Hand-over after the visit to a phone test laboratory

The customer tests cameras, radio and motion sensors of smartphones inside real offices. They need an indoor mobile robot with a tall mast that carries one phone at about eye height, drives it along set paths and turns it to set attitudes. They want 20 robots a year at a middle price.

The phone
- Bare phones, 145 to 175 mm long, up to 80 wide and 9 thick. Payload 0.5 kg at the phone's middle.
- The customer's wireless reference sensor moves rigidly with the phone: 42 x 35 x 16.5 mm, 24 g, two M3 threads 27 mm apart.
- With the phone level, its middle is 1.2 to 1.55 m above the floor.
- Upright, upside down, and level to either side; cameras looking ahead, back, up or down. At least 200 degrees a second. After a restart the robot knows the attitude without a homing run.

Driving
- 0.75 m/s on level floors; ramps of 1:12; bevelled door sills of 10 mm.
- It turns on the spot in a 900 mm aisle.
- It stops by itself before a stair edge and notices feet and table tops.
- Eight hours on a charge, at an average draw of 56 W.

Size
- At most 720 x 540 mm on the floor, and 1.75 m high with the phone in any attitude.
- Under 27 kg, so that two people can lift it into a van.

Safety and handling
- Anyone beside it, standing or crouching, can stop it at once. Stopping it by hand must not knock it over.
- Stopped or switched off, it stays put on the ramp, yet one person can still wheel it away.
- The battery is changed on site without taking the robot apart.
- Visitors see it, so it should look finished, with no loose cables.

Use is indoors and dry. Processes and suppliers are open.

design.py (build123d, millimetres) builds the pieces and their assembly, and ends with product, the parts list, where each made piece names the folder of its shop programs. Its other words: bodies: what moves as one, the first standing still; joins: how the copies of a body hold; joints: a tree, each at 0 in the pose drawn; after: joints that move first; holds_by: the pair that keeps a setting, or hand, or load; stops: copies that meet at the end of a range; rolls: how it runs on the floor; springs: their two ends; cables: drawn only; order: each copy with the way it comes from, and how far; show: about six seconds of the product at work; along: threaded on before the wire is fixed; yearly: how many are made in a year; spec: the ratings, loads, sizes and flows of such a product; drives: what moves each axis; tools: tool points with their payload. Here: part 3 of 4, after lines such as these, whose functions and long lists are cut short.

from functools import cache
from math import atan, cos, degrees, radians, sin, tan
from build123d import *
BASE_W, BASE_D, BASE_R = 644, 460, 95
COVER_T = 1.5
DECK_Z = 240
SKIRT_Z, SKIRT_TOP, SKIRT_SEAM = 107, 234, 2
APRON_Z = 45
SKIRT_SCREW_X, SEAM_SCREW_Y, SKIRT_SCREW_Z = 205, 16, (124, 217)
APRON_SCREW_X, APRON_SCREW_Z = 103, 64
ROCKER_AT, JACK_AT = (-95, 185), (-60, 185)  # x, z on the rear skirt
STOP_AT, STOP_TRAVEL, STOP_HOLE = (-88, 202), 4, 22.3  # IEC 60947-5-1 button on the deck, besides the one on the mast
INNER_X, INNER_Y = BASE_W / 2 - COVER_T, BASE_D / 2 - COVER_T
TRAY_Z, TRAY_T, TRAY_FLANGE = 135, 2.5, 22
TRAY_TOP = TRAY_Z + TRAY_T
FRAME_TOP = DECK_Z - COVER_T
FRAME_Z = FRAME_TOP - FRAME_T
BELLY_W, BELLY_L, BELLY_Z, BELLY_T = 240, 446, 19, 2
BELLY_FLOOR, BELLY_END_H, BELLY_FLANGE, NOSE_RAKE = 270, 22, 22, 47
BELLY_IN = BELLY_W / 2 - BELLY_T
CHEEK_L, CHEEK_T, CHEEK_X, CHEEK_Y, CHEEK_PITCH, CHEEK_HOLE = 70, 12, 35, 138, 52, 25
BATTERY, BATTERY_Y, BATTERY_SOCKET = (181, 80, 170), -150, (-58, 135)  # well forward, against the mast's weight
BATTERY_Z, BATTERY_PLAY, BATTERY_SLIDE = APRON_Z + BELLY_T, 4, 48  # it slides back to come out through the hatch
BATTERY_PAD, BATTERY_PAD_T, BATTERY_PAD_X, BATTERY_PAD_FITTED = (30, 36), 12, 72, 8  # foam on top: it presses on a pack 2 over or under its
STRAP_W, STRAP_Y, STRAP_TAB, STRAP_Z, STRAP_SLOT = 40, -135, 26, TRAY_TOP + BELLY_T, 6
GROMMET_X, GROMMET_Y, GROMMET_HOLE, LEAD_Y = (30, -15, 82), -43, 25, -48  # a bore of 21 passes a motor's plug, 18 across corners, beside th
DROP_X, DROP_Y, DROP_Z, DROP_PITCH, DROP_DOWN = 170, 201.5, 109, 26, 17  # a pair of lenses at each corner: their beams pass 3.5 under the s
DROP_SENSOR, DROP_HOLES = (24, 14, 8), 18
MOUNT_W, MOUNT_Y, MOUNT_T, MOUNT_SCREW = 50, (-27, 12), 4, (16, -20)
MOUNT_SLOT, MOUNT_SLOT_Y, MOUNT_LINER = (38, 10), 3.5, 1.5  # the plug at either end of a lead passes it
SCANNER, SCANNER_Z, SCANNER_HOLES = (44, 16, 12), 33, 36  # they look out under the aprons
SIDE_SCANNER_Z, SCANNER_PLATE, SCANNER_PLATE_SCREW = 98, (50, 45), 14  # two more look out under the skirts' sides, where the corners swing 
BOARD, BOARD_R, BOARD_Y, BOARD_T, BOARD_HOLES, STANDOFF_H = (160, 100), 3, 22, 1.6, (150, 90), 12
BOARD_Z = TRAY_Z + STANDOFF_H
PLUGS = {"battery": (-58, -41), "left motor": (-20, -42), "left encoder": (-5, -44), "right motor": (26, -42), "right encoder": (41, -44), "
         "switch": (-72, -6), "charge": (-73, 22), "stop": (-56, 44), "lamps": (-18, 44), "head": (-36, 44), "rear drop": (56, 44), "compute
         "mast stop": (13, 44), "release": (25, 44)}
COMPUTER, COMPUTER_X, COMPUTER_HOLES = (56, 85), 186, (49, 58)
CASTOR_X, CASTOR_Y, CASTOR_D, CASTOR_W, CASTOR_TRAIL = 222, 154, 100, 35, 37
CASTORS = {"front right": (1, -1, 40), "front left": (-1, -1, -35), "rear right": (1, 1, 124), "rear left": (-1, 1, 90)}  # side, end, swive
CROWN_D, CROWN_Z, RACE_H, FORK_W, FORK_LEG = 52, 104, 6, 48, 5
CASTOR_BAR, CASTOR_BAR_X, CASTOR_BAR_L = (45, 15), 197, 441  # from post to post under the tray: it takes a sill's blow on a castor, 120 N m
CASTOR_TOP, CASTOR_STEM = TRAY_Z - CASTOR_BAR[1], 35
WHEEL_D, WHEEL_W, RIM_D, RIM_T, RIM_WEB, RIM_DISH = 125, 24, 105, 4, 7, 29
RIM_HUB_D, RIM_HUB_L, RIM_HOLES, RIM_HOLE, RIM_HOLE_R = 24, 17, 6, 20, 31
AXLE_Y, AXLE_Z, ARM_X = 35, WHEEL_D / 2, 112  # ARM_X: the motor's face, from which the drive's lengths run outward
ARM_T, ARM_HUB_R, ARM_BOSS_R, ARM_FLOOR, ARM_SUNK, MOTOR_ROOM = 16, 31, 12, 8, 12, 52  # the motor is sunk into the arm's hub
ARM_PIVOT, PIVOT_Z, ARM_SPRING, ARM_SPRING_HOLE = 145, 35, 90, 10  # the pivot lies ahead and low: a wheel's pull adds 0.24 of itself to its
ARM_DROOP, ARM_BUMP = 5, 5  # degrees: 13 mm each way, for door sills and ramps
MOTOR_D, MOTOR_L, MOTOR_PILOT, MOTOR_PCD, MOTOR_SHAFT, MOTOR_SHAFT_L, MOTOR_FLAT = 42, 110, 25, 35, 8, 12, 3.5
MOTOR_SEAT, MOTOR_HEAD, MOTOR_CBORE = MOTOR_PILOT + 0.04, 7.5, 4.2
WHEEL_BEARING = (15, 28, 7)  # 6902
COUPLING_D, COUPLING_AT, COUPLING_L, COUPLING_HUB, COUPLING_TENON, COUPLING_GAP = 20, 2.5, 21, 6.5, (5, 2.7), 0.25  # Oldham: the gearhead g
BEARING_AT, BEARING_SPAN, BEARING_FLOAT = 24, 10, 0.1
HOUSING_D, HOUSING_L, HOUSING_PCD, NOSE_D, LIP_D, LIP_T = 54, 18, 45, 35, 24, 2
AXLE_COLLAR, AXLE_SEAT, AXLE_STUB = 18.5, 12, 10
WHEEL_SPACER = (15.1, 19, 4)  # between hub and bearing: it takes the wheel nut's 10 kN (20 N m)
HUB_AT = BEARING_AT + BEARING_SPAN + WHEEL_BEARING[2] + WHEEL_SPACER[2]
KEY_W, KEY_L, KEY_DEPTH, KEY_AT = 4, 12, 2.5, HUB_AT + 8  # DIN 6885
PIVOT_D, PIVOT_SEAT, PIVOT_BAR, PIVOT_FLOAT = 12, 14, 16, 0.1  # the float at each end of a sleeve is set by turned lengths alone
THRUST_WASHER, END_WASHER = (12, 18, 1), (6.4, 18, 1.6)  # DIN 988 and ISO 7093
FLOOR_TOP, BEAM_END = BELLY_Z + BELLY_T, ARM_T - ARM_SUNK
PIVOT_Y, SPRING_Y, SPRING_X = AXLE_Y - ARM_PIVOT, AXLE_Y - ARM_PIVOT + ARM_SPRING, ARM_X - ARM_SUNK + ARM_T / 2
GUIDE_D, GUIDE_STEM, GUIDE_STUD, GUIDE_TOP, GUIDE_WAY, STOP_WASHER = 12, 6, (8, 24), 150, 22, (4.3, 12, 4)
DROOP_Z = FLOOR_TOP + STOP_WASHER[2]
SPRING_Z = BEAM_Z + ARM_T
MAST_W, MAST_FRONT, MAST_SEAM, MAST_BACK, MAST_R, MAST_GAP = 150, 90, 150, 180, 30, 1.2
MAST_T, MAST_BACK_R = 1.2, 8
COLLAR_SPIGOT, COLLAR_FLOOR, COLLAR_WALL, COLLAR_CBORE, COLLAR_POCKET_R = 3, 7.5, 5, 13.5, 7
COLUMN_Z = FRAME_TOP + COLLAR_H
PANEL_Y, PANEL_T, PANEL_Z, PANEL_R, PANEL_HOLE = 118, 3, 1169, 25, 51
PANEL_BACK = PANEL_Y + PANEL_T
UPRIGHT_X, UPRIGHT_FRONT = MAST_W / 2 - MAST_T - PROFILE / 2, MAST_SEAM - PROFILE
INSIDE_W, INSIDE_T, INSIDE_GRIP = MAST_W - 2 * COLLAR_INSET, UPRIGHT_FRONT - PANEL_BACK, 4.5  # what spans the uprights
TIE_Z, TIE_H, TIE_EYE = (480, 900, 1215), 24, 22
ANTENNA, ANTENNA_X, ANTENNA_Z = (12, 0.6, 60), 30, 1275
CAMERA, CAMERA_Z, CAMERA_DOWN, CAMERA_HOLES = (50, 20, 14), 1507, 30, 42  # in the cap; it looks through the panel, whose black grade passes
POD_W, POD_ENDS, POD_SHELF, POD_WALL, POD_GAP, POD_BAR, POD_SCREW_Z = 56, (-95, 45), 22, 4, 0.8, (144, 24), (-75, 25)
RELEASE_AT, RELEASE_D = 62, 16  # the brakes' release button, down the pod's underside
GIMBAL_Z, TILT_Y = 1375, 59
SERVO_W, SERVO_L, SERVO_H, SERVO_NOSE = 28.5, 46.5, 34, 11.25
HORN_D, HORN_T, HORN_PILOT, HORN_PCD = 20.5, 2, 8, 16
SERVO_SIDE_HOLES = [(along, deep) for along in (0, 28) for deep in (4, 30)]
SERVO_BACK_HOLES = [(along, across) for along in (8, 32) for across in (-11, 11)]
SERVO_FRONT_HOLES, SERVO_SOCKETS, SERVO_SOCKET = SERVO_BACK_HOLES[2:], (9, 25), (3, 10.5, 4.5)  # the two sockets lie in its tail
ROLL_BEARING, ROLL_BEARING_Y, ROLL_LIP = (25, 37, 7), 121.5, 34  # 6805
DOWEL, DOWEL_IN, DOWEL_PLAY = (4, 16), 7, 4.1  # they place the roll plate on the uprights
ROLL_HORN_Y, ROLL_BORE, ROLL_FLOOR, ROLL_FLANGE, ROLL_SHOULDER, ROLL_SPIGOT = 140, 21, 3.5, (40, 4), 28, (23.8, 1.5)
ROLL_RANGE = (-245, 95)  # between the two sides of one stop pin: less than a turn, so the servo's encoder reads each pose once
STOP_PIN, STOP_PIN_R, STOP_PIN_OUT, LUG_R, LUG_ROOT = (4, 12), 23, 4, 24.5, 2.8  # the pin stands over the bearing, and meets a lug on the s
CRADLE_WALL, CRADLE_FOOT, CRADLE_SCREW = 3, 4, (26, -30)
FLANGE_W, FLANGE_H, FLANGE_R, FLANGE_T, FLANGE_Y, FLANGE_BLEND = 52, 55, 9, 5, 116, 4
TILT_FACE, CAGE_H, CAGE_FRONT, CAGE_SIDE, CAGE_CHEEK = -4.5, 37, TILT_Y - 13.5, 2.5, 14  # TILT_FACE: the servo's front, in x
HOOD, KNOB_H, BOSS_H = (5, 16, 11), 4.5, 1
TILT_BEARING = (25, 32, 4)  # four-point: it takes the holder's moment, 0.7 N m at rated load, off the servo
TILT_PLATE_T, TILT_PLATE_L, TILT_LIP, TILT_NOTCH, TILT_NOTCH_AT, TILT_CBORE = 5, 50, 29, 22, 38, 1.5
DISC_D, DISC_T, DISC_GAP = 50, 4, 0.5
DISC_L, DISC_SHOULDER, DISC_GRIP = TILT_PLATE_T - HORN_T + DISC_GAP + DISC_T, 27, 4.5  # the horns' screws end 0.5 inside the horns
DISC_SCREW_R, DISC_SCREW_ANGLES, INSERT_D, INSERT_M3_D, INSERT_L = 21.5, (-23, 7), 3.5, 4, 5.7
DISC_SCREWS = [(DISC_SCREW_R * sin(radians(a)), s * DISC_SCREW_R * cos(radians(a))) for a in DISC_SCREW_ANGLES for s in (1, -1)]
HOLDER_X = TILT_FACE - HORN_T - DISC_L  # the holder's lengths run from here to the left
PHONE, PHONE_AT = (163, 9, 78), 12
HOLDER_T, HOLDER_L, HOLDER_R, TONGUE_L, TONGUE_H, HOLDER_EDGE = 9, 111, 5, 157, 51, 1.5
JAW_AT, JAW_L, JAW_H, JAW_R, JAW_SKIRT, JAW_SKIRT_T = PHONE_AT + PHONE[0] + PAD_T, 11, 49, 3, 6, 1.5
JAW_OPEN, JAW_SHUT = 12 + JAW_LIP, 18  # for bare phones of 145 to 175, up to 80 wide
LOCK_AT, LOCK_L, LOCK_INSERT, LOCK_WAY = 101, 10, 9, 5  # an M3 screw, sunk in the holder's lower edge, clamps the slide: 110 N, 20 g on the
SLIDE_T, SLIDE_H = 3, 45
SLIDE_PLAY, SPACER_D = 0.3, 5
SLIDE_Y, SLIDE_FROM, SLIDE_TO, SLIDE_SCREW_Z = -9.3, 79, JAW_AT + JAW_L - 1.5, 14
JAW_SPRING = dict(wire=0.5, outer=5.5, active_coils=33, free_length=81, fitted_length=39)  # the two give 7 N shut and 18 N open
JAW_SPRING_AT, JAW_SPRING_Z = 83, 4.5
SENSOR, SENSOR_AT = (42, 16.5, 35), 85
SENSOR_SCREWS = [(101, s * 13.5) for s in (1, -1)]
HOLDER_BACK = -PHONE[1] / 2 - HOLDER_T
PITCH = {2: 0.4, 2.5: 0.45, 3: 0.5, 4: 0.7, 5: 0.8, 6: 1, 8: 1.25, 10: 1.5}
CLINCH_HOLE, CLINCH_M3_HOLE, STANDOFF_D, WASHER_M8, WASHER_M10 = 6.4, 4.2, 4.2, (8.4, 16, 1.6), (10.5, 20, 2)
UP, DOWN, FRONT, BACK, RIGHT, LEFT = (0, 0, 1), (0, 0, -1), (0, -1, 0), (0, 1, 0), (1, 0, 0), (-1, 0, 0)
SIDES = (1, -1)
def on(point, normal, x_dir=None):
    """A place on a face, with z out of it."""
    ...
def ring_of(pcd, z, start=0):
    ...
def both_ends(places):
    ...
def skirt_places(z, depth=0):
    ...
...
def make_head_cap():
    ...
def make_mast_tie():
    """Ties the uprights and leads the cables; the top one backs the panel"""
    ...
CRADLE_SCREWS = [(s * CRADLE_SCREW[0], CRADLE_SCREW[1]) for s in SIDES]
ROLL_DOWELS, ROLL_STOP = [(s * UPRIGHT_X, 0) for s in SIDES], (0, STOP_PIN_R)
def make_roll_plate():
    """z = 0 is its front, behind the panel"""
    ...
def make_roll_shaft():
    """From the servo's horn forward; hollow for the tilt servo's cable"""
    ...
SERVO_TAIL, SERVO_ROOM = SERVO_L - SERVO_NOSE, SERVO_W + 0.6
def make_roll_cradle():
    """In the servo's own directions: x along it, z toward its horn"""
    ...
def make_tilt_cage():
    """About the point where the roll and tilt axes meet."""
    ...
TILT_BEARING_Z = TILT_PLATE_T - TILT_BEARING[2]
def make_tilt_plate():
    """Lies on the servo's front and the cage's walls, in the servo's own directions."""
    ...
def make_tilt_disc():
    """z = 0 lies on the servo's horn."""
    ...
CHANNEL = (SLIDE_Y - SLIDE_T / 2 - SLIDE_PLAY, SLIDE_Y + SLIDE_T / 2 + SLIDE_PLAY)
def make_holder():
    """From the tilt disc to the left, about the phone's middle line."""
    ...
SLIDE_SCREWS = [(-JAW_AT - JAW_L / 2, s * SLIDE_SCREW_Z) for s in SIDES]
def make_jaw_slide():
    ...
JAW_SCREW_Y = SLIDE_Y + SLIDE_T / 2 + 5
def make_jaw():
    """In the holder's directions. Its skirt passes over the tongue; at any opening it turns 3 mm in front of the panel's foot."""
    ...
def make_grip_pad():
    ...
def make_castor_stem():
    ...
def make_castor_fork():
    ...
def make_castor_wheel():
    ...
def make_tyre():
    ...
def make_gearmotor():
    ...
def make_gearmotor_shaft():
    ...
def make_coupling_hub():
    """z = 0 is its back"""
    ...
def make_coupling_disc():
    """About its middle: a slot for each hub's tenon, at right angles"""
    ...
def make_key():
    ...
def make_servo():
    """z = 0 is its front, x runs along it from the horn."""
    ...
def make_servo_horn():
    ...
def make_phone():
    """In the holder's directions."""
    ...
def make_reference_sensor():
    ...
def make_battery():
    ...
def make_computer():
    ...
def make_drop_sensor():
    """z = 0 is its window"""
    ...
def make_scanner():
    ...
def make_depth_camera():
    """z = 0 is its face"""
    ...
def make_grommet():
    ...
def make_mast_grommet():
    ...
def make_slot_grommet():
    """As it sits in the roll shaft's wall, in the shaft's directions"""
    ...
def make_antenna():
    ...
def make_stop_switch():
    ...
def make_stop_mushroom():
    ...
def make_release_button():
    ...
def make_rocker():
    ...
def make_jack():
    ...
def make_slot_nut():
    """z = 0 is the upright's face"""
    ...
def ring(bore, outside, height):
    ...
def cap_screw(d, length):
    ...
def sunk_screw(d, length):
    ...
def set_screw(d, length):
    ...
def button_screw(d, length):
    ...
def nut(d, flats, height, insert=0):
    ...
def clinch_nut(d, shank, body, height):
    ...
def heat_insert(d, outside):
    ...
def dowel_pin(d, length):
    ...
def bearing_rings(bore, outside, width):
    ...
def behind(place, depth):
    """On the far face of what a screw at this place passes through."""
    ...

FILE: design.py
if __name__ == "__main__":
    post, cheek, clinch, slot_nut, upright, tie = make_deck_post(), make_mast_cheek(), clinch_nut(5, CLINCH_HOLE, 8.7, 2), make_slot_nut(), make_upright(), make_mast_tie()
    long_bracket, short_bracket, battery_pad, grip_pad = make_long_bracket(), make_short_bracket(), make_battery_pad(), make_grip_pad()
    pivot_block, sleeve, housing, axle, rim, guide = make_pivot_block(), make_pivot_sleeve(), make_bearing_housing(), make_axle(), make_wheel_rim(), make_spring_guide()
    motor, motor_shaft, tyre, key, wheel_spring, jaw_spring = make_gearmotor(), make_gearmotor_shaft(), make_tyre(), make_key(), make_wheel_spring(), make_jaw_spring()
    stem, fork, castor_wheel, servo, horn = make_castor_stem(), make_castor_fork(), make_castor_wheel(), make_servo(), make_servo_horn()
    drop_sensor, grommet, antenna, insert = make_drop_sensor(), make_grommet(), make_antenna(), heat_insert(2.5, INSERT_D)
    sensor_mount, scanner, bay_pad, small_clinch, dowel = make_sensor_mount(), make_scanner(), make_bay_pad(), clinch_nut(3, CLINCH_M3_HOLE, 6.3, 1.5), dowel_pin(*DOWEL)
    wheel_spacer, guide_washer, guide_nut = ring(*WHEEL_SPACER), ring(*WASHER_M8), nut(8, 13, 6.8, 2.4)
    castor_bar, scanner_plate, bearing_tube, coupling_hub, coupling_disc = make_castor_bar(), make_scanner_plate(), make_bearing_tube(), make_coupling_hub(), make_coupling_disc()
    thrust_washer, end_washer, large_insert = ring(*THRUST_WASHER), ring(*END_WASHER), heat_insert(3, INSERT_M3_D)
    stop_switch, mushroom, stop_ring = make_stop_switch(), make_stop_mushroom(), ring(22, 29, 6)
    spacer = ring(3.2, SPACER_D, round(CHANNEL[1] - HOLDER_BACK))
    board_standoff, computer_standoff = ring(3, STANDOFF_D, STANDOFF_H), ring(2.5, STANDOFF_D, STANDOFF_H)
    washer, lock_nut, stop_washer = ring(*WASHER_M10), nut(10, 16, 8.4, 3), ring(*STOP_WASHER)
    wheel_inner, wheel_outer = bearing_rings(*WHEEL_BEARING)
    roll_inner, roll_outer = bearing_rings(*ROLL_BEARING)
    tilt_inner, tilt_outer = bearing_rings(*TILT_BEARING)
    wheel_bearings = [drive * Pos(0, 0, BEARING_AT + z) for drive in DRIVES for z in (0, BEARING_SPAN)]
    roll_bearing = on((0, ROLL_BEARING_Y, GIMBAL_Z), BACK)
    mast = Pos(0, MAST_SEAM)
    jack = on((JACK_AT[0], BASE_D / 2, JACK_AT[1]), BACK)
    assembly = Compound(children=[
        Pos(0, 0, TRAY_Z) * make_tray(),  # Tray-1
        *[behind(place, TRAY_T) * clinch for place in both_ends(skirt_places(SKIRT_SCREW_Z[0], COVER_T))],  # Tray nut
        *[Pos(0, 0, TRAY_TOP) * place * post for place in POSTS],  # Deck post

        *[place * on((0, 0, TRAY_Z), DOWN) * cap_screw(4, 10) for place in SIDE_POSTS],  # Post screw
        *[place * castor_bar for place in CASTOR_BARS],  # Castor bar
        *[place * on((0, 0, CASTOR_TOP), DOWN) * cap_screw(4, 25) for place in END_POSTS],  # Bar screw
        *[Pos(s * CHEEK_X, CHEEK_Y, TRAY_TOP) * cheek for s in SIDES],  # Mast cheek
        *[on((x, y, TRAY_Z), DOWN) * cap_screw(6, 16) for x, y in CHEEK_SCREWS],  # Cheek screw
        Pos(0, 0, BELLY_Z) * make_belly(),  # Belly-1
        *[Pos(x, y, TRAY_TOP) * clinch for x, y in BELLY_SCREWS],  # Belly nut
        *[on((x, y, TRAY_Z - BELLY_T), DOWN) * button_screw(5, 8) for x, y in BELLY_SCREWS],  # Belly screw
        *[place * long_bracket for place in both_ends([Pos(BELLY_IN, -INNER_Y, APRON_SCREW_Z)])],  # Long bracket
        *[place * short_bracket for place in both_ends([Pos(-BELLY_IN, -INNER_Y, APRON_SCREW_Z)])],  # Short bracket
        *[behind(place, 2 * BELLY_T) * clinch for place in FIN_SCREWS],  # Fin nut
        *[behind(place, COVER_T + BELLY_T) * clinch for place in both_ends(APRON_SCREWS)],  # Apron nut
        *[place * button_screw(5, 8) for place in FIN_SCREWS],  # Fin screw
        Pos(0, 0, FRAME_Z) * make_deck_frame(),  # Deck frame-1
        *[Pos(0, 0, FRAME_TOP) * place * sunk_screw(4, 12) for place in POSTS],  # Frame screw
        Pos(0, 0, FRAME_Z) * make_lamp_tape(),  # Lamp tape-1
        Pos(0, 0, FRAME_Z) * make_lamp_row(),  # Lamp row-1
        Pos(0, 0, FRAME_TOP) * make_deck(),  # Deck-1
        Pos(0, 0, FRAME_TOP) * make_hatch(),  # Hatch-1
        *[Pos(x, y, DECK_Z) * button_screw(4, 6) for x, y in HATCH_SCREWS],  # Hatch screw
        Pos(0, 0, SKIRT_Z) * make_front_skirt(),  # Front skirt-1
        Pos(0, 0, SKIRT_Z) * Rot(0, 0, 180) * make_rear_skirt(),  # Rear skirt-1
        *[place * button_screw(5, 8) for place in both_ends(SKIRT_SCREWS)],  # Skirt screw
        on((ROCKER_AT[0], BASE_D / 2, ROCKER_AT[1]), BACK, RIGHT) * make_rocker(),  # Main switch-1
        jack * make_jack(),  # Charge socket-1
        behind(jack, COVER_T) * nut(8, 13, 4),  # Socket nut-1

        *[place * stem for place in CASTOR_PLACES],  # Castor stem
        *[place * fork for place in CASTOR_PLACES],  # Castor fork
        *[place * on((CASTOR_TRAIL, 0, CASTOR_D / 2), BACK) * castor_wheel for place in CASTOR_PLACES],  # Castor wheel
        *[place * Pos(0, 0, TRAY_TOP) * washer for place in CASTOR_PLACES],  # Castor washer
        *[place * Pos(0, 0, TRAY_TOP + WASHER_M10[2]) * lock_nut for place in CASTOR_PLACES],  # Castor nut

        on((0, PIVOT_Y, PIVOT_Z), RIGHT) * make_pivot_shaft(),  # Pivot shaft-1
        *[place * pivot_block for place in PIVOT_BLOCKS],  # Pivot block
        *[on((x, y, BELLY_Z), DOWN) * button_screw(5, 10) for x, y in PIVOT_SCREWS],  # Pivot screw
        DRIVES[0] * make_swing_arm(),  # Swing arm-1
        DRIVES[1] * make_left_swing_arm(),  # Left swing arm-1
        *[place * sleeve for place in PIVOTS],  # Pivot sleeve
        *[behind(place, PIVOT_FLOAT) * thrust_washer for place in PIVOTS],  # Thrust washer
        *[place * end_washer for place in PIVOT_ENDS],  # End washer
        *[place * Pos(0, 0, END_WASHER[2]) * button_screw(6, 12) for place in PIVOT_ENDS],  # End screw
        *[drive * motor for drive in DRIVES],  # Gearmotor
        *[drive * motor_shaft for drive in DRIVES],  # Gearmotor shaft
        *[drive * place * cap_screw(4, 10) for drive in DRIVES for place in ring_of(MOTOR_PCD, ARM_FLOOR - MOTOR_CBORE)],  # Motor screw
        *[drive * Pos(0, 0, ARM_FLOOR) * housing for drive in DRIVES],  # Bearing housing
        *[drive * place * cap_screw(4, 25) for drive in DRIVES for place in ring_of(HOUSING_PCD, ARM_FLOOR + HOUSING_L, 45)],  # Housing screw
        *[drive * Pos(0, 0, ARM_FLOOR) * bearing_tube for drive in DRIVES],  # Bearing tube
        *[place * wheel_outer for place in wheel_bearings],  # Wheel bearing outer
        *[place * wheel_inner for place in wheel_bearings],  # Wheel bearing inner
        *[drive * axle for drive in DRIVES],  # Axle
        *[drive * hub * coupling_hub for drive in DRIVES for hub in COUPLING_HUBS],  # Coupling hub
        *[drive * Pos(0, 0, COUPLING_AT + COUPLING_L / 2) * coupling_disc for drive in DRIVES],  # Coupling disc
        *[drive * hub * tip * Pos(0, 0, 5) * set_screw(4, 5) for drive in DRIVES for hub in COUPLING_HUBS for tip in SET_SCREWS],  # Set screw
        *[drive * on((AXLE_SEAT / 2 - KEY_DEPTH, 0, KEY_AT), RIGHT, UP) * key for drive in DRIVES],  # Key
        *[drive * Pos(0, 0, HUB_AT - WHEEL_SPACER[2]) * wheel_spacer for drive in DRIVES],  # Wheel spacer
        *[drive * Pos(0, 0, HUB_AT) * rim for drive in DRIVES],  # Wheel rim
        *[drive * Pos(0, 0, HUB_AT - RIM_DISH) * tyre for drive in DRIVES],  # Tyre
        *[drive * Pos(0, 0, HUB_AT + RIM_HUB_L) * washer for drive in DRIVES],  # Wheel washer
        *[drive * Pos(0, 0, HUB_AT + RIM_HUB_L + WASHER_M10[2]) * lock_nut for drive in DRIVES],  # Wheel nut
        *[Pos(x, y, DROOP_Z) * guide for x, y in SPRING_GUIDES],  # Spring guide
        *[on((x, y, BELLY_Z), DOWN) * button_screw(4, 16) for x, y in SPRING_GUIDES],  # Guide screw
        *[Pos(x, y, SPRING_Z) * wheel_spring for x, y in SPRING_GUIDES],  # Wheel spring
        *[Pos(x, y, FLOOR_TOP) * stop_washer for x, y in SPRING_GUIDES],  # Stop washer
        *[Pos(x, y, TRAY_Z) * guide_washer for x, y in SPRING_GUIDES],  # Guide washer
        *[Pos(x, y, TRAY_Z + WASHER_M8[2]) * guide_nut for x, y in SPRING_GUIDES],  # Guide nut

        Pos(0, BATTERY_Y, BATTERY_Z) * make_battery(),  # Battery-1
        Pos(0, 0, APRON_Z) * make_battery_hanger(),  # Battery hanger-1
        *[on((x, y, TRAY_Z), DOWN) * clinch for x, y in STRAP_SCREWS + HANGER_SCREWS],  # Hanger nut
        *[Pos(x, y, STRAP_Z) * button_screw(5, 8) for x, y in HANGER_SCREWS],  # Hanger screw
        *[place * bay_pad for place in BAY_PADS],  # Bay pad
        Pos(0, STRAP_Y, STRAP_Z) * make_battery_strap(),  # Battery strap-1
        *[Pos(s * BATTERY_PAD_X, STRAP_Y, STRAP_Z + STRAP_H - BATTERY_PAD_T) * battery_pad for s in SIDES],  # Battery pad
        *[Pos(x, y, STRAP_Z + BELLY_T) * button_screw(5, 10) for x, y in STRAP_SCREWS],  # Strap screw
        Pos(0, BOARD_Y, BOARD_Z) * make_control_board(),  # Control board-1
        *[Pos(x, y, TRAY_Z) * board_standoff for x, y in BOARD_SCREWS],  # Board standoff
        *[Pos(x, y, BOARD_Z + BOARD_T) * button_screw(3, 6) for x, y in BOARD_SCREWS],  # Board screw
        Pos(COMPUTER_X, 0, BOARD_Z) * make_computer(),  # Computer-1
        *[Pos(x, y, TRAY_Z) * computer_standoff for x, y in COMPUTER_SCREWS],  # Computer standoff
        *[Pos(x, y, BOARD_Z + BOARD_T) * button_screw(2.5, 6) for x, y in COMPUTER_SCREWS],  # Computer screw
        *[place * sensor_mount for place in DROP_MOUNTS],  # Sensor mount
        *[place * drop_sensor for place in DROP_SENSORS],  # Drop sensor
        *[behind(place * Pos(s * DROP_HOLES / 2, 0), DROP_SENSOR[2] + MOUNT_T) * button_screw(3, 8) for place in DROP_SENSORS for s in SIDES],  # Drop sensor screw
        *[behind(place, MOUNT_T) * button_screw(5, 10) for place in MOUNT_SCREWS],  # Mount screw
        *[place * Pos(0, 0, TRAY_T) * clinch for place in MOUNT_SCREWS],  # Mount nut
        *[place * scanner for place in SCANNERS],  # Scanner
        *[behind(place, BELLY_T) * small_clinch for place in SCANNER_SCREWS],  # Scanner nut
        *[place * Pos(0, 0, SCANNER[2]) * button_screw(3, 16) for place in SCANNER_SCREWS],  # Scanner screw
        *[place * scanner_plate for place in SIDE_SCANNERS],  # Scanner plate
        *[behind(place * Pos(x, y), BELLY_T) * button_screw(4, 10) for place in SIDE_SCANNERS for x, y in PLATE_SCREWS],  # Plate screw
        *[Pos(x, y, TRAY_Z) * grommet for x, y in GROMMETS],  # Grommet

        mast * Pos(0, 0, FRAME_TOP) * make_collar(),  # Collar-1
        *[Pos(x, y, FRAME_TOP + COLLAR_FLOOR) * cap_screw(6, 25) for x, y in CHEEK_SCREWS],  # Collar screw
        Pos(0, CHEEK_Y, FRAME_Z) * make_mast_grommet(),  # Mast grommet-1
        *[mast * Pos(s * UPRIGHT_X, 0, COLUMN_Z) * upright for s in SIDES],  # Upright
        *[on((x, y, FRAME_TOP + COLLAR_CBORE), DOWN) * cap_screw(5, 25) for x, y in UPRIGHT_SCREWS],  # Upright screw
        *[place * Pos(0, 0, -MAST_T) * slot_nut for place in MAST_SCREWS],  # Cover slot nut
        *[place * Pos(0, 0, -INSIDE_GRIP) * slot_nut for place in INSIDE_SCREWS],  # Inside slot nut
        *[place * button_screw(4, 6) for place in MAST_SCREWS],  # Mast screw
        *[place * cap_screw(4, 10) for place in INSIDE_SCREWS],  # Inside screw
        *[mast * Pos(0, 0, z) * tie for z in TIE_Z],  # Mast tie
        mast * Pos(0, 0, COLUMN_Z) * make_column_front(),  # Column front-1
        mast * Pos(0, 0, COLUMN_Z) * make_column_back(),  # Column back-1
        mast * Pos(0, 0, HEAD_BOTTOM) * make_head_front(),  # Head front-1
        mast * Pos(0, 0, HEAD_BOTTOM) * make_head_back(),  # Head back-1
        CAP * make_head_cap(),  # Head cap-1
        CAP * CAP_CAMERA * make_depth_camera(),  # Depth camera-1
        *[CAP * place * Pos(0, 0, -CAMERA[2]) * large_insert for place in CAMERA_SCREWS],  # Camera insert
        *[CAP * place * button_screw(3, 20) for place in CAMERA_SCREWS],  # Camera screw
        mast * Pos(0, 0, PANEL_Z) * make_panel(),  # Panel-1
        *[Pos(s * ANTENNA_X, PANEL_BACK, ANTENNA_Z) * antenna for s in SIDES],  # Antenna
        POD * make_stop_pod(),  # Stop pod-1
        *[POD * place * Pos(0, 0, -INSIDE_GRIP) * slot_nut for place in POD_SCREWS],  # Pod slot nut
        *[POD * place * cap_screw(4, 10) for place in POD_SCREWS],  # Pod screw
        *[place * stop_switch for place, _ in STOPS],  # Stop switch
        *[place * mushroom for place, _ in STOPS],  # Stop mushroom
        *[behind(place, grip) * stop_ring for place, grip in STOPS],  # Stop ring
        POD * POD_RELEASE * make_release_button(),  # Release button-1
        behind(POD * POD_RELEASE, POD_WALL) * nut(RELEASE_D, 19, 3),  # Release nut-1

        on((0, PANEL_BACK, GIMBAL_Z), FRONT, RIGHT) * make_roll_plate(),  # Roll plate-1
        *[on((x, UPRIGHT_FRONT - DOWEL_IN, GIMBAL_Z + z), BACK) * dowel for x, z in ROLL_DOWELS],  # Dowel
        on((0, PANEL_BACK - STOP_PIN_OUT, GIMBAL_Z + STOP_PIN_R), BACK) * dowel_pin(*STOP_PIN),  # Stop pin-1
        roll_bearing * roll_outer,  # Roll bearing outer-1
        roll_bearing * roll_inner,  # Roll bearing inner-1
        ROLL_SERVO * make_roll_cradle(),  # Roll cradle-1
        *[on((x, UPRIGHT_FRONT + CRADLE_FOOT, GIMBAL_Z + z), BACK) * cap_screw(3, 10) for x, z in CRADLE_SCREWS],  # Cradle screw
        *[place * servo for place in (ROLL_SERVO, TILT_SERVO)],  # Servo
        *[place * horn for place in (ROLL_SERVO, TILT_SERVO)],  # Servo horn
        *[ROLL_SERVO * on((along, s * (SERVO_ROOM / 2 + CRADLE_WALL), -deep), (0, s, 0)) * button_screw(2.5, 6) for s in SIDES for along, deep in SERVO_SIDE_HOLES],  # Roll servo screw
        ROLL_SERVO * Pos(0, 0, HORN_T) * make_roll_shaft(),  # Roll shaft-1
        ROLL_SERVO * Pos(0, 0, HORN_T) * make_slot_grommet(),  # Slot grommet-1
        *[ROLL_SERVO * place * cap_screw(2, 5) for place in ring_of(HORN_PCD, HORN_T + ROLL_FLOOR, 45)],  # Roll horn screw
        Pos(0, TILT_Y, GIMBAL_Z) * make_tilt_cage(),  # Tilt cage-1
        *[on((x, FLANGE_Y - FLANGE_T, GIMBAL_Z + z), FRONT) * sunk_screw(3, 8) for x, z in CAGE_SCREWS],  # Cage screw
        *[TILT_SERVO * on((along, across, -SERVO_H - CAGE_SIDE), DOWN) * button_screw(2.5, 6) for along, across in SERVO_BACK_HOLES],  # Tilt servo screw
        on((TILT_FACE + SERVO_SIDE_HOLES[0][1], TILT_Y, GIMBAL_Z + CAGE_H / 2 + KNOB_H), UP) * cap_screw(2.5, 12),  # Top servo screw-1
        on((TILT_FACE + SERVO_SIDE_HOLES[0][1], TILT_Y, GIMBAL_Z - CAGE_H / 2 - BOSS_H), DOWN) * button_screw(2.5, 8),  # Bottom servo screw-1
        TILT_SERVO * make_tilt_plate(),  # Tilt plate-1
        *[TILT_SERVO * Pos(x, y, TILT_PLATE_T - TILT_CBORE) * button_screw(2.5, 8) for x, y in SERVO_FRONT_HOLES],  # Tilt plate screw
        TILT_SERVO * Pos(0, 0, TILT_BEARING_Z) * tilt_outer,  # Tilt bearing outer-1
        TILT_SERVO * Pos(0, 0, TILT_BEARING_Z) * tilt_inner,  # Tilt bearing inner-1
        TILT_SERVO * Pos(0, 0, HORN_T) * make_tilt_disc(),  # Tilt disc-1
        *[TILT_SERVO * place * cap_screw(2, 6) for place in ring_of(HORN_PCD, HORN_T + DISC_GRIP, 45)],  # Tilt horn screw
        HOLDER * make_holder(),  # Holder-1
        *[HOLDER * on((0, y, z), RIGHT) * insert for y, z in DISC_SCREWS],  # Insert
        *[HOLDER * on((DISC_T - TILT_CBORE, y, z), RIGHT) * button_screw(2.5, 8) for y, z in DISC_SCREWS],  # Disc screw
        HOLDER * on((0, SLIDE_Y + SLIDE_T / 2, 0), FRONT, RIGHT) * make_jaw_slide(),  # Jaw slide-1
        HOLDER * make_jaw(),  # Jaw-1
        *[HOLDER * on((x, JAW_SCREW_Y, z), BACK) * cap_screw(3, 8) for x, z in SLIDE_SCREWS],  # Jaw screw
        *[HOLDER * on((-JAW_SPRING_AT, SLIDE_Y, s * JAW_SPRING_Z), (-1, 0, 0)) * jaw_spring for s in SIDES],  # Jaw spring
        HOLDER * LOCK * Pos(0, 0, LOCK_INSERT) * large_insert,  # Lock insert-1
        HOLDER * LOCK * Pos(0, 0, LOCK_L) * set_screw(3, LOCK_L),  # Lock screw-1
        *[HOLDER * on((-x, 0, 0), RIGHT, BACK) * grip_pad for x in (PHONE_AT, JAW_AT)],  # Grip pad
        HOLDER * on((-SENSOR_AT, HOLDER_BACK, 0), FRONT, RIGHT) * make_reference_sensor(),  # Reference sensor-1
        *[HOLDER * on((-x, HOLDER_BACK, z), BACK) * spacer for x, z in SENSOR_SCREWS],  # Sensor spacer
        *[HOLDER * on((-x, -PHONE[1] / 2, z), BACK) * sunk_screw(3, 14) for x, z in SENSOR_SCREWS],  # Sensor screw
        HOLDER * make_phone(),  # Phone-1
    ])


def n(name, *numbers):
    """Copies of a piece: 1 to a number, or from one to another."""
    first, last = (1, *numbers) if len(numbers) == 1 else numbers
    return [f"{name}-{k}" for k in range(first, last + 1)]


def made(name, material, finish, **more):
    return name, {"folder": name.lower().replace(" ", "_"), "material": material, "finish": finish, **more}


def bought(name, what, finish=None, **more):
    return name, {"bought": what, **({"finish": finish} if finish else {}), **more}


def thread(place, d, length, male=False, pitch=None):
    return {"male": male, "d": d, "pitch": pitch or PITCH[d], "from": list(place.position), "to": list((place * Pos(0, 0, -length)).position)}


def put(copies, way=None, travel=30, **more):
    return {"put": [copies] if isinstance(copies, str) else copies, **({"from": list(way), "travel": travel} if way else {}), **more}


def facing(place):
    return [round(v, 3) + 0 for v in Plane(place).z_dir]


def put_each_way(name, places, first=1, sense=1, travel=15):
    """A step for each direction in which the copies at these places go in."""
    ways = {}
    for k, place in enumerate(places, first):
        ways.setdefault(tuple(sense * v for v in facing(place)), []).append(f"{name}-{k}")
    return [put(copies, way, travel) for way, copies in ways.items()]


ARMS, JAW_COPIES = ("Swing arm-1", "Left swing arm-1"), ["Jaw-1", "Jaw slide-1", "Grip pad-2", *n("Jaw screw", 2)]


def hub_steps(k, end):
    """A coupling's hub, on over the end of its shaft, and its two set screws."""
    hub = [drive * place for drive in DRIVES for place in COUPLING_HUBS][k - 1]
    return [put(f"Coupling hub-{k}", end, 15), *put_each_way("Set screw", [hub * tip for tip in SET_SCREWS], 2 * k - 1, travel=10)]


def drive_steps(k, s):
    """One drive, built aside; s is its side."""
    out, inward = (s, 0, 0), (-s, 0, 0)
    return {"group": f"drive {k}", "steps": [
        put(ARMS[k - 1]), put(f"Pivot sleeve-{k}", inward, 20),
        {"group": f"motor {k}", "steps": [put([f"Gearmotor-{k}", f"Gearmotor shaft-{k}"]), *hub_steps(2 * k - 1, out)]},
        put(f"@motor {k}", inward), put(n("Motor screw", 4 * k - 3, 4 * k), out), put(f"Coupling disc-{k}", out),
        {"group": f"axle {k}", "steps": [
            put(f"Axle-{k}"), put([f"Wheel bearing inner-{2 * k - 1}", f"Wheel bearing outer-{2 * k - 1}"], inward, 20),
            put([f"Wheel bearing inner-{2 * k}", f"Wheel bearing outer-{2 * k}"], out, 50), put(f"Wheel spacer-{k}", out, 45), put(f"Key-{k}", BACK, 10), *hub_steps(2 * k, inward),
            put(f"Bearing housing-{k}", out, 75), put(f"Bearing tube-{k}", inward, 20)]},
        put(f"@axle {k}", out), put(n("Housing screw", 4 * k - 3, 4 * k), out)]}


def plug(name, rise=14):
    """A cable's end on the control board, and the point over it."""
    x, y = PLUGS[name]
    return [["frame", [x, BOARD_Y + y, BOARD_Z + BOARD_T + z], UP] for z in (0, rise)]


def way(*points, body="frame"):
    return [[body, list(point), list(heading)] for point, heading in points]


def cable(d, *parts, finish="black rubber"):
    return {"d": d, "finish": finish, "through": [point for part in parts for point in part]}


def down_grommet(name, k, dx):
    """From a plug of the control board, over in a half circle, and down through a grommet."""
    (x, y), z = PLUGS[name], BOARD_Z + BOARD_T + 16
    span = BOARD_Y + y - LEAD_Y
    return plug(name, 16) + way((((x + GROMMET_X[k] + dx) / 2, LEAD_Y + span / 2, z + span / 2), (GROMMET_X[k] + dx - x, -span / 1.6, 0)),
                                *(((GROMMET_X[k] + dx, LEAD_Y, height), DOWN) for height in (z, TRAY_Z - 15)))


def up_mast(dx, dy, top):
    """Between the cheeks, through frame and collar, and through the ties' eyes."""
    return way(*(((dx, CHEEK_Y + 2 + dy, z), UP) for z in (FRAME_Z - 12, COLUMN_Z, *TIE_Z) if z < top))


def down_at(place):
    """A cable's point at a place, running against its z."""
    return [round(v, 2) for v in place.position], [-v for v in facing(place)]


def into_usb(socket, level):
    """A cable's end in one of the computer's stacked sockets, and the point before it."""
    return way(*(((COMPUTER_X + socket, -COMPUTER[1] / 2 - 12 - out, BOARD_Z + BOARD_T + 4 + 7 * level), BACK) for out in (8, 0)))


def to_computer(dx, socket):
    """From the belly through the third grommet to a USB socket."""
    return way(*(((GROMMET_X[2] + dx, LEAD_Y, height), UP) for height in (TRAY_Z - 10, TRAY_TOP + 15)), ((115, -62 + 2 * dx, 178), (1, -0.6, 0)),
               ((COMPUTER_X + socket - 18, -82 + 2 * dx, 158), RIGHT)) + into_usb(socket, 0)


def drop_lead(k, end, *over):
    """From the control board down through a mount's slot to its two sensors."""
    return [cable(3, plug(f"{end} drop"), way(*(((x, y, z + 2 * s), heading) for (x, y, z), heading in over),
                                              *(down_at(DROP_MOUNTS[k] * Pos(s * DROP_PITCH / 2, MOUNT_SLOT_Y, z)) for z in (30, 0)),
                                              down_at(DROP_MOUNTS[k] * lens * on((0, DROP_SENSOR[1] / 2 - 2, -DROP_SENSOR[2] / 2), BACK))), finish="grey rubber") for s, lens in zip(SIDES, DROP_LENSES)]

SHEET, BAR, NYLON = "aluminium 5052-H32", "aluminium 6061-T6", "PA12"
GREY, SILVER, HOLDER_GREY = "#686b6e paint", "#989b9e paint", "#707477 plastic"
CASTOR = "swivel castor 100 mm, nylon fork, rubber tread, ball swivel, 120 high, M10 x 35 stem, 80 kg"
GEARMOTOR = "DC motor 24 V 30 W with 36:1 gearhead, encoder and spring-applied brake (3 W, 0.04 N m), 133 rpm, 1.7 N m"
SERVO = "bus servo 12 V, 353:1, 46 rpm, 4.1 N m stall, absolute encoder"
LAMPS = "LED strip 5 V 3 W, 4 mm, 87 green LEDs, self-adhesive"
STOP = "emergency stop button 22 mm, latching, two NC contacts 24 V 3 A"
THIN_BEARING = "four-point ball bearing 25 x 32 x 4, sealed"
OLDHAM = "Oldham coupling 20 x 21, bores 8, steel hubs with M4 set screws, bronze disc, 7 N m, 0.4 mm offset"
SIDE_NAMES = ("right", "left")
CASTOR_WHEELS = [place * on((CASTOR_TRAIL, 0, CASTOR_D / 2), BACK) for place in CASTOR_PLACES]
TRAILING = {f"{name} swivel": 90 - swivel for name, (_, _, swivel) in CASTORS.items()}

product = {
    "name": "Mast robot with phone gimbal",
    "yearly": 20,
    "pieces": dict([
        *(made(name, SHEET, GREY) for name in ("Front skirt", "Rear skirt", "Deck", "Hatch", "Belly", "Long bracket", "Short bracket")),
        *(made(name, SHEET, SILVER) for name in ("Column front", "Column back", "Head front", "Head back")),
        *(made(name, SHEET, "aluminium") for name in ("Tray", "Battery hanger", "Battery strap", "Scanner plate")),
        *(made(name, SHEET, "#151515 anodised") for name in ("Deck frame", "Jaw slide")),
        *(made(name, BAR, "aluminium") for name in ("Deck post", "Mast cheek", "Castor bar", "Swing arm", "Left swing arm", "Pivot block", "Bearing housing", "Bearing tube", "Wheel rim",
                                                    "Roll plate", "Roll shaft", "Tilt disc")),
        made("Tilt plate", BAR, "#707477 anodised"),
        made("Collar", BAR, "#151515 anodised"),
        made("Upright", "aluminium 6063-T6", "aluminium"),
        made("Axle", "steel C45", "blackened steel"),
        made("Pivot shaft", "steel C45", "blackened steel"),
        made("Spring guide", "stainless steel 303", "stainless steel"),
        made("Pivot sleeve", "phosphor bronze", "bronze"),
        made("Wheel spring", "spring steel", "steel"),
        made("Jaw spring", "spring steel", "steel"),
        made("Panel", "acrylic", "#0b0b0b plastic"),
        made("Head cap", NYLON, SILVER),
        made("Stop pod", NYLON, "yellow paint"),
        *(made(name, NYLON, HOLDER_GREY) for name in ("Mast tie", "Sensor mount", "Roll cradle", "Tilt cage", "Holder", "Jaw")),
        made("Grip pad", "rubber", "black rubber"),
        *(made(name, "foam", "black rubber") for name in ("Battery pad", "Bay pad")),
        made("Control board", "FR4", "green plastic"),
        bought("Castor stem", CASTOR, "zinc steel", material="steel", grams=78, threads=[thread(Pos(0, 0, CASTOR_TOP + CASTOR_STEM), 10, CASTOR_STEM - 2, male=True)]),
        bought("Castor fork", CASTOR, "#161616 plastic", material="PA6-GF30", grams=110),
        bought("Castor wheel", CASTOR, "#1c1c1c plastic", material="PA6", grams=130),
        bought("Gearmotor", GEARMOTOR, "steel", grams=640, threads=[thread(place, 4, 8) for place in ring_of(MOTOR_PCD, 0)]),
        bought("Gearmotor shaft", GEARMOTOR, "steel", grams=9),
        bought("Coupling hub", OLDHAM, "steel", material="steel", grams=14, threads=[thread(tip * Pos(0, 0, 6), 4, 6) for tip in SET_SCREWS]),
        bought("Coupling disc", OLDHAM, "bronze", material="phosphor bronze", grams=11),
        bought("Tyre", "solid polyurethane tyre 125 x 24 with an inner rib, for a 105 rim", "black rubber", material="TPU", grams=100),
        bought("Servo", SERVO, "#232323 plastic", grams=76, threads=[
            *(thread(on((along, s * SERVO_W / 2, -deep), (0, s, 0)), 2.5, 4) for s in SIDES for along, deep in SERVO_SIDE_HOLES),
            *(thread(on((along, across, -SERVO_H), DOWN), 2.5, 4.5) for along, across in SERVO_BACK_HOLES),
            *(thread(Pos(along, across), 2.5, 5) for along, across in SERVO_FRONT_HOLES)]),
        bought("Servo horn", SERVO, "aluminium", grams=6, threads=[thread(place, 2, HORN_T) for place in ring_of(HORN_PCD, HORN_T, 45)]),
        bought("Battery", "LiFePO4 battery 8S3P 25.6 V 18 Ah 460 Wh, 20 A, with protection board and thermistor", "#24479a plastic", grams=3900),
        bought("Computer", "single-board computer 85 x 56, 5 V 6 W, with radio", "green plastic", grams=60),
        bought("Drop sensor", "time-of-flight distance switch, 3 degree beam, 5 V 0.1 W, 600 mm, 100 Hz", "black plastic", grams=5,
               threads=[thread(on((s * DROP_HOLES / 2, 0, -DROP_SENSOR[2]), DOWN), 3, 5) for s in SIDES]),
        bought("Scanner", "solid-state line scanner, 90 degree fan, 1 m, USB, 5 V 0.4 W", "black plastic", grams=12),
        bought("Depth camera", "infrared time-of-flight depth camera, 90 x 70 degrees, 4 m, USB, 5 V 2 W", "black plastic", grams=22),
        bought("Reference sensor", "wireless inertial sensor with its own protected cell", HOLDER_GREY, grams=24, threads=[thread(on((SENSOR_AT - x, z, 0), DOWN), 3, 6.5) for x, z in SENSOR_SCREWS]),
        bought("Phone", "smartphone 163 x 78 x 9", "#26282a plastic", grams=228, prop=True),
        bought("Antenna", "self-adhesive foil antenna 2.4 and 5 GHz", "black plastic", grams=2),
        bought("Lamp tape", LAMPS, "black plastic", grams=8, flexible=True),
        bought("Lamp row", LAMPS, "#8fe63c plastic", grams=8, flexible=True),
        bought("Stop switch", STOP, "yellow plastic", grams=35, threads=[thread(Pos(0, 0, 0), 22, 14, male=True, pitch=1)]),
        bought("Stop mushroom", STOP, "red plastic", grams=12),
        bought("Stop ring", "ring nut M22 x 1", "black plastic", grams=3, threads=[thread(Pos(0, 0, 6), 22, 6, pitch=1)]),
        bought("Release button", "push button 16 mm, momentary, normally open, 24 V 2 A", "black plastic", grams=10, threads=[thread(Pos(0, 0, 0), RELEASE_D, 14, male=True, pitch=1)]),
        bought("Release nut", "panel nut M16 x 1", "zinc steel", material="steel", grams=3, threads=[thread(Pos(0, 0, 3), RELEASE_D, 3, pitch=1)]),
        bought("Grommet", "cable grommet for a 25 mm hole", "black rubber", material="rubber", grams=2),
        bought("Mast grommet", "cable grommet for a 30 mm hole, long", "black rubber", material="rubber", grams=4),
        bought("Slot grommet", "split oval grommet for an 11 x 6 slot", "black rubber", material="rubber", grams=0.2),
        bought("Wheel spacer", "bearing spacer 15.1 x 19 x 4", "steel", material="steel", grams=3.3),
        bought("Thrust washer", "shim ring DIN 988 12 x 18 x 1", "steel", material="steel", grams=1.1),
        bought("End washer", "large washer ISO 7093 M6, 300 HV", "steel", material="steel", grams=2.8),
        bought("Sensor spacer", "spacer sleeve 3.2 x 5 x 6", "brass", material="brass", grams=0.6),
        bought("Main switch", "SWITCH rocker", "black plastic"),
        bought("Charge socket", "JACK 5.5x2.1"),
        bought("Key", "parallel key DIN 6885 A 4 x 4 x 12", "steel", material="steel", grams=1.5),
        bought("Stop washer", "spacer washer 4.3 x 12 x 4", "zinc steel", material="steel", grams=3),
        *(bought(name, "slot nut M4, slot 6, with spring ball", "zinc steel", material="steel", grams=1.7, threads=[thread(Pos(0, 0, -0.6), 4, 4.2)]) for name in ("Cover slot nut", "Inside slot nut", "Pod slot nut")),
        *(bought(name, "BEARING 6902") for name in ("Wheel bearing inner", "Wheel bearing outer")),
        *(bought(name, "BEARING 6805") for name in ("Roll bearing inner", "Roll bearing outer")),
        *(bought(name, THIN_BEARING, "steel", material="steel", grams=grams) for name, grams in (("Tilt bearing inner", 3), ("Tilt bearing outer", 5))),
        *(bought(name, "CLINCH M5") for name in ("Tray nut", "Hanger nut", "Belly nut", "Mount nut", "Fin nut", "Apron nut")),
        *(bought(name, what, "blackened steel") for name, what in (("Skirt screw", "ISO7380 M5x8"), ("Fin screw", "ISO7380 M5x8"), ("Hatch screw", "ISO7380 M4x6"), ("Mast screw", "ISO7380 M4x6"))),
        *(bought(name, what) for name, what in {
            "Belly screw": "ISO7380 M5x8", "Hanger screw": "ISO7380 M5x8", "Strap screw": "ISO7380 M5x10", "Guide screw": "ISO7380 M4x16", "Wheel nut": "ISO7040 M10", "Pivot screw": "ISO7380 M5x10", "Mount screw": "ISO7380 M5x10",
            "Drop sensor screw": "ISO7380 M3x8", "Scanner screw": "ISO7380 M3x16", "Scanner nut": "CLINCH M3", "Tilt plate screw": "ISO7380 M2.5x8", "Guide nut": "ISO7040 M8", "Guide washer": "ISO7089 M8",
            "Board screw": "ISO7380 M3x6", "Computer screw": "ISO7380 M2.5x6", "Roll servo screw": "ISO7380 M2.5x6", "Tilt servo screw": "ISO7380 M2.5x6", "Bottom servo screw": "ISO7380 M2.5x8",
            "Post screw": "ISO4762 M4x10", "Motor screw": "ISO4762 M4x10", "Inside screw": "ISO4762 M4x10", "Housing screw": "ISO4762 M4x25", "Cheek screw": "ISO4762 M6x16",
            "Collar screw": "ISO4762 M6x25", "Upright screw": "ISO4762 M5x25", "Cradle screw": "ISO4762 M3x10", "Jaw screw": "ISO4762 M3x8", "Top servo screw": "ISO4762 M2.5x12",
            "Roll horn screw": "ISO4762 M2x5", "Tilt horn screw": "ISO4762 M2x6", "Frame screw": "ISO10642 M4x12", "Cage screw": "ISO10642 M3x8", "Disc screw": "ISO7380 M2.5x8",
            "Sensor screw": "ISO10642 M3x14", "Set screw": "ISO4026 M4x5", "Castor nut": "ISO7040 M10", "Dowel": "ISO2338 4x16", "Socket nut": "ISO4035 M8x1",
            "Castor washer": "ISO7089 M10", "Wheel washer": "ISO7089 M10", "Board standoff": "STANDOFF M3x12", "Computer standoff": "STANDOFF M2.5x12", "Insert": "INSERT M2.5x5.7",
            "Bar screw": "ISO4762 M4x25", "Plate screw": "ISO7380 M4x10", "End screw": "ISO7380 M6x12", "Pod screw": "ISO4762 M4x10", "Camera screw": "ISO7380 M3x20", "Camera insert": "INSERT M3x5.7",
            "Stop pin": "ISO2338 4x12", "Lock screw": "ISO4026 M3x10", "Lock insert": "INSERT M3x5.7"}.items()),
    ]),
    "bodies": {
        "frame": ["Tray-1"],
        **{f"{side} arm": [ARMS[k - 1], f"Pivot sleeve-{k}", f"Gearmotor-{k}", f"Bearing housing-{k}", f"Bearing tube-{k}", *n("Motor screw", 4 * k - 3, 4 * k), *n("Housing screw", 4 * k - 3, 4 * k),
                           *n("Wheel bearing outer", 2 * k - 1, 2 * k)] for k, side in enumerate(SIDE_NAMES, 1)},
        **{f"{side} wheel": [*(f"{name}-{k}" for name in ("Axle", "Gearmotor shaft", "Coupling disc", "Key", "Wheel spacer", "Wheel rim", "Tyre", "Wheel washer", "Wheel nut")),
                             *n("Coupling hub", 2 * k - 1, 2 * k), *n("Set screw", 4 * k - 3, 4 * k), *n("Wheel bearing inner", 2 * k - 1, 2 * k)] for k, side in enumerate(SIDE_NAMES, 1)},
        **{f"{name} fork": [f"Castor fork-{k}"] for k, name in enumerate(CASTORS, 1)},
        **{f"{name} castor": [f"Castor wheel-{k}"] for k, name in enumerate(CASTORS, 1)},
        "cage": ["Tilt cage-1", "Roll shaft-1", "Servo horn-1", "Roll bearing inner-1", "Servo-2", "Top servo screw-1", "Bottom servo screw-1", *n("Roll horn screw", 4), *n("Cage screw", 4), *n("Tilt servo screw", 4),
                 "Slot grommet-1", "Tilt plate-1", "Tilt bearing outer-1", *n("Tilt plate screw", 2)],
        "holder": ["Holder-1", "Tilt disc-1", "Servo horn-2", "Grip pad-1", "Reference sensor-1", "Phone-1", *n("Tilt horn screw", 4), *n("Insert", 4), *n("Disc screw", 4), *n("Jaw spring", 2),
                   *n("Sensor spacer", 2), *n("Sensor screw", 2), "Tilt bearing inner-1", "Lock insert-1"],
        "jaw": JAW_COPIES,
        "lock": ["Lock screw-1"],
        "mushroom": ["Stop mushroom-1"],
        "mast mushroom": ["Stop mushroom-2"],
    },
    "joins": [
        *([copy, "Tray-1", "press"] for copy in (*n("Tray nut", 8), *n("Hanger nut", 4), *n("Belly nut", 8), *n("Mount nut", 8), *n("Board standoff", 4), *n("Computer standoff", 4))),
        *([copy, "Belly-1", "press"] for copy in n("Scanner nut", 4)),
        *([copy, f"Scanner plate-{k}", "press"] for k in (1, 2) for copy in n("Scanner nut", 2 * k + 3, 2 * k + 4)),
        *([copy, f"{kind} bracket-{end + 1}", "press"] for end in (0, 1) for k, kind in enumerate(("Long", "Short"))
          for copy in (*n("Fin nut", 4 * end + 2 * k + 1, 4 * end + 2 * k + 2), f"Apron nut-{2 * end + k + 1}")),
        *([f"Pivot sleeve-{k}", arm, "press"] for k, arm in enumerate(ARMS, 1)),
        *([f"Tyre-{k}", f"Wheel rim-{k}", "press"] for k in (1, 2)),
        *([f"Wheel bearing inner-{k}", f"Axle-{(k + 1) // 2}", "press"] for k in (1, 2, 3, 4)),
        ["Roll bearing outer-1", "Roll plate-1", "press"], ["Roll bearing inner-1", "Roll shaft-1", "press"], *([copy, "Roll plate-1", "press"] for copy in (*n("Dowel", 2), "Stop pin-1")),
        ["Tilt bearing outer-1", "Tilt plate-1", "press"], ["Tilt bearing inner-1", "Tilt disc-1", "press"],
        *([copy, "Holder-1", "press"] for copy in (*n("Insert", 4), "Lock insert-1")), *([copy, "Head cap-1", "press"] for copy in n("Camera insert", 2)),  # knurled, and melted in
        ["Main switch-1", "Rear skirt-1", "press"],  # it snaps in on spring clips of its own
        *([copy, "Tray-1", "snap"] for copy in n("Grommet", 3)), ["Mast grommet-1", "Deck frame-1", "snap"], ["Slot grommet-1", "Roll shaft-1", "snap"],
        # adhesive film, drawn without its 0.1 mm
        ["Deck-1", "Deck frame-1", "glue"], ["Lamp tape-1", "Deck frame-1", "glue"],
        *(["Panel-1", copy, "glue"] for copy in ("Head cap-1", "Roll plate-1", "Mast tie-3", "Antenna-1", "Antenna-2")),
        ["Grip pad-1", "Holder-1", "glue"], ["Grip pad-2", "Jaw-1", "glue"], *([copy, "Battery strap-1", "glue"] for copy in n("Battery pad", 2)),
        *([copy, "Battery hanger-1", "glue"] for copy in n("Bay pad", 3)),
    ],
    # The screws of the drives, the pivot shaft and its blocks, the spring guides, the collar, its cheeks and uprights, and the servo horns are set with thread locker, which no join lists
    "joints": [
        # the arms follow dips and humps of the floor; 0 is a level floor
        *({"name": f"{side} suspension", "type": "hinge", "on": "frame", "moves": f"{side} arm", "at": [s * SPRING_X, PIVOT_Y, PIVOT_Z], "axis": RIGHT, "range": [-ARM_DROOP, ARM_BUMP]}
          for s, side in zip(SIDES, SIDE_NAMES)),
        *({"name": f"{side} drive", "type": "hinge", "on": f"{side} arm", "moves": f"{side} wheel", "at": [s * (ARM_X + BEARING_AT + BEARING_SPAN), AXLE_Y, AXLE_Z], "axis": RIGHT} for s, side in zip(SIDES, SIDE_NAMES)),
        *({"name": f"{name} swivel", "type": "hinge", "on": "frame", "moves": f"{name} fork", "at": [s * CASTOR_X, e * CASTOR_Y, CASTOR_TOP - RACE_H - 3], "axis": UP} for name, (s, e, _) in CASTORS.items()),
        *({"name": f"{name} roll", "type": "hinge", "on": f"{name} fork", "moves": f"{name} castor", "at": list(place.position), "axis": list(Plane(place).z_dir)} for name, place in zip(CASTORS, CASTOR_WHEELS)),
        # level to either side, hanging and upright all lie inside the range; the stop pin bears the servo's stall, 180 N, and keeps the lead from winding further
        {"name": "gimbal roll", "type": "hinge", "on": "frame", "moves": "cage", "at": [0, ROLL_BEARING_Y + ROLL_BEARING[2] / 2, GIMBAL_Z], "axis": BACK, "range": list(ROLL_RANGE)},
        {"name": "gimbal tilt", "type": "hinge", "on": "cage", "moves": "holder", "at": [TILT_FACE - TILT_BEARING_Z - TILT_BEARING[2] / 2, TILT_Y, GIMBAL_Z], "axis": RIGHT, "range": [-180, 180]},
        # 0 is this phone; on a shorter one the jaw shuts up to 18 mm further, until its slots end on the spacers
        {"name": "jaw", "type": "slide", "on": "holder", "moves": "jaw", "at": [HOLDER_X - TONGUE_L, TILT_Y + SLIDE_Y, GIMBAL_Z], "axis": LEFT, "range": [0, JAW_OPEN],
         "after": {"jaw lock": 360}, "holds_by": ["Lock screw-1", "Jaw slide-1"]},
        {"name": "jaw lock", "type": "screw", "on": "holder", "moves": "lock", "at": list((HOLDER * LOCK * Pos(0, 0, LOCK_INSERT - INSERT_L / 2)).position), "axis": DOWN, "pitch": PITCH[3], "range": [0, 360]},
        *({"name": name, "type": "slide", "on": "frame", "moves": body, "at": list(place.position), "axis": list(-Plane(place).z_dir), "range": [0, STOP_TRAVEL], "holds_by": [f"Stop mushroom-{k}", f"Stop switch-{k}"]}
          for k, (name, body, (place, _)) in enumerate(zip(("stop button", "mast stop button"), ("mushroom", "mast mushroom"), STOPS), 1)),
    ],
    "stops": [
        *({"joint": f"{side} suspension", "at": at, "between": [ARMS[k - 1], f"{name}-{k}"]} for k, side in enumerate(SIDE_NAMES, 1) for at, name in ((-ARM_DROOP, "Stop washer"), (ARM_BUMP, "Spring guide"))),
        *({"joint": "gimbal roll", "at": at, "between": ["Roll shaft-1", "Stop pin-1"]} for at in ROLL_RANGE),
        {"joint": "jaw", "at": 0, "between": ["Grip pad-2", "Phone-1"]},
        {"joint": "jaw", "at": JAW_OPEN, "between": ["Jaw slide-1", "Sensor spacer-1"]},
    ],
    "springs": [
        *({"copy": f"Wheel spring-{k}", "from": ["frame", [x, y, TRAY_Z]], "to": [f"{side} arm", [x, y, SPRING_Z]]} for k, (side, (x, y)) in enumerate(zip(SIDE_NAMES, SPRING_GUIDES), 1)),
        *({"copy": f"Jaw spring-{k}", "from": ["holder", [HOLDER_X - JAW_SPRING_AT - JAW_SPRING["fitted_length"], TILT_Y + SLIDE_Y, GIMBAL_Z + s * JAW_SPRING_Z]],
           "to": ["jaw", [HOLDER_X - JAW_SPRING_AT, TILT_Y + SLIDE_Y, GIMBAL_Z + s * JAW_SPRING_Z]]} for k, s in enumerate(SIDES, 1)),
    ],
    "drives": [
        *({"joint": f"{side} drive", "by": [f"Gearmotor-{k}", f"Gearmotor shaft-{k}"], "rated": 1.7, "peak": 3.5, "speed": 800, "brake": True} for k, side in enumerate(SIDE_NAMES, 1)),
        *({"joint": joint, "by": [f"Servo-{k}", f"Servo horn-{k}"], "rated": 0.82, "peak": 4.1, "speed": 276} for k, joint in enumerate(("gimbal roll", "gimbal tilt"), 1)),
    ],
    "tools": [{"on": "Holder-1", "at": [HOLDER_X - PHONE_AT - PHONE[0] / 2, TILT_Y, GIMBAL_Z], "payload_kg": 0.5}],
    "rolls": {"along": FRONT, "wheels": [*([f"{side} drive", f"Tyre-{k}"] for k, side in enumerate(SIDE_NAMES, 1)), *([f"{name} roll", f"Castor wheel-{k}"] for k, name in enumerate(CASTORS, 1))]},
    # Rails, all from the 25.6 V battery (20 A) through the 10 A fuse:
    #   25.6 V stop lines, behind the main switch and a 0.75 A, 33 V PTC, each through one contact of both stop buttons (stop cables). Line A feeds the first relay's coil;
    #     line B feeds the coils of the second relay and of the precharge relay, and the two wheel brakes, 0.13 A each (motor cables)
    #   25.6 V drives, 9.4 A peak, behind both 16 A relays in series, and dead while they are open. The precharge (relay, 0.14 A PTC, 33 ohm) bridges only the second, needs both
    #     stop lines, and is switched off after 0.5 s. The controller closes the second relay on the charged rail, and tries each alone at every start to find a welded one
    #   25.6 V release, ahead of the main switch, behind a 0.5 A, 33 V PTC: while its button is held (release cable) the brakes lift, switched off or stopped, and no drive is fed.
    #     The controller parks with a tenth of the charge left, which keeps a reserve for it
    #   12 V, 5 A, from the drive rail: both servos, 2.3 A each at stall, on one bus (head cable, then the link through the roll shaft)
    #   5 V, 5 A, behind the main switch: controller, computer (computer cable, with the serial line; four scanners and the depth camera hang on its USB sockets), and behind
    #     a PTC each the encoders, the eight drop sensors (their cables) and the lamp strip (lamp cable)
    # Each wheel motor has a DRV8251A bridge, limited to 3.5 A, which reports its current (motor cable): 10 N more than the move needs is taken as contact, and stops the robot.
    # The controller brakes with 46 N at most, and so do the brakes without power (1.44 N m a wheel, at a friction of 0.66); the rear castors lift at 64, the front ones at 53.
    # From 0.87 m/s, with 50 ms of delay, it stops in 240 mm on the level (290 if the tyres slide at 0.5) and in 380 down 1:12; the drop sensors look 440 mm ahead.
    # It slows to 0.6 m/s on ramps, and to 0.3 on steeper ones than 1:12 and backward. On 7 degrees the brakes hold 1.6 times its weight's pull.
    # The charge socket reaches the battery through a diode and a 3 A fuse. Cables are tied to the cheeks' windows and the mast ties' eyes, with ties that are not drawn
    "cables": [
        cable(6, plug("battery", 13), way(((BATTERY_SOCKET[0], -39, BATTERY_Z + BATTERY_SOCKET[1]), FRONT), ((BATTERY_SOCKET[0], BATTERY_Y + BATTERY[1] / 2 + 6, BATTERY_Z + BATTERY_SOCKET[1]), FRONT)),
              finish="red rubber"),
        *(cable(d, down_grommet(f"{side} {what}", k, dx), way(((GROMMET_X[k] + dx, LEAD_Y + 10, AXLE_Z + 25), DOWN)),
                way(((s * (ARM_X - MOTOR_L + 7), AXLE_Y - MOTOR_D / 2 - 3, AXLE_Z + dx), BACK), body=f"{side} arm"), finish=finish)
          for k, (s, side) in enumerate(zip(SIDES, SIDE_NAMES)) for what, d, dx, finish in (("motor", 4.5, -2.6, "red rubber"), ("encoder", 3.5, 2.6, "grey rubber"))),
        cable(4, plug("switch"), way(((-100, 70, 185), BACK), ((ROCKER_AT[0], 180, ROCKER_AT[1]), BACK), ((ROCKER_AT[0], BASE_D / 2 - 17.1, ROCKER_AT[1]), BACK)), finish="red rubber"),
        cable(4, plug("charge"), way(((-75, 100, 188), BACK), ((JACK_AT[0], 185, JACK_AT[1]), BACK), ((JACK_AT[0], BASE_D / 2 - 13, JACK_AT[1]), BACK))),
        cable(4, plug("computer"), way(((115, 30, 185), (1, -0.3, 0)), ((COMPUTER_X - COMPUTER[0] / 2 + 3.5, 15, BOARD_Z + BOARD_T + 8.5), DOWN)), finish="grey rubber"),
        *drop_lead(0, "rear", ((140, 140, 205), (1, 1, 0))), *drop_lead(1, "rear", ((0, 72, 218), LEFT), ((-140, 140, 210), (-1, 1, 0))),
        *drop_lead(2, "front", ((140, -120, 205), (0.6, -1, 0))), *drop_lead(3, "front", ((0, -40, 215), LEFT), ((-140, -110, 205), (-0.6, -1, 0))),
        *(cable(3, way(*(((s * x, -s * (BELLY_FLOOR + SCANNER[2]) / 2, z), heading) for x, z, heading in (
            (SCANNER[0] / 2 - 2, SCANNER_Z, (s, 0, 0)), (90, SCANNER_Z, (s, 0, 0)), (106, SCANNER_Z + 16, UP), (106, 75, UP))), *inside), to_computer(2 * s, socket), finish="grey rubber")
          for s, socket, *inside in ((1, 0, ((106, -110, 105), BACK), ((106, -66, 105), BACK), ((96, -51, 107), (-1, 0.4, 0.3))), (-1, 18, ((-80, 110, 110), (1, -1, 0)), ((62, -30, 108), (1, -1, 0))))),
        *(cable(3, way(*(((s * (CASTOR_BAR_X + SCANNER[2] / 2), s * (SCANNER[0] / 2 + out), SIDE_SCANNER_Z), (0, s, 0)) for out in (-2, 10)), *up), into_usb(socket, 1), finish="grey rubber")
          for s, socket, *up in ((1, 18, ((232, 48, 110), RIGHT), ((256, 40, TRAY_Z), UP), ((250, 0, 180), FRONT), ((226, -84, 164), LEFT)),
                                 (-1, 0, ((-190, -48, 107), (1, 0, 0.5)), ((-180, -50, TRAY_Z), UP), ((-130, -56, 200), RIGHT), ((0, -56, 204), RIGHT), ((120, -76, 190), (1, -0.4, -0.2)), ((168, -92, 168), RIGHT)))),
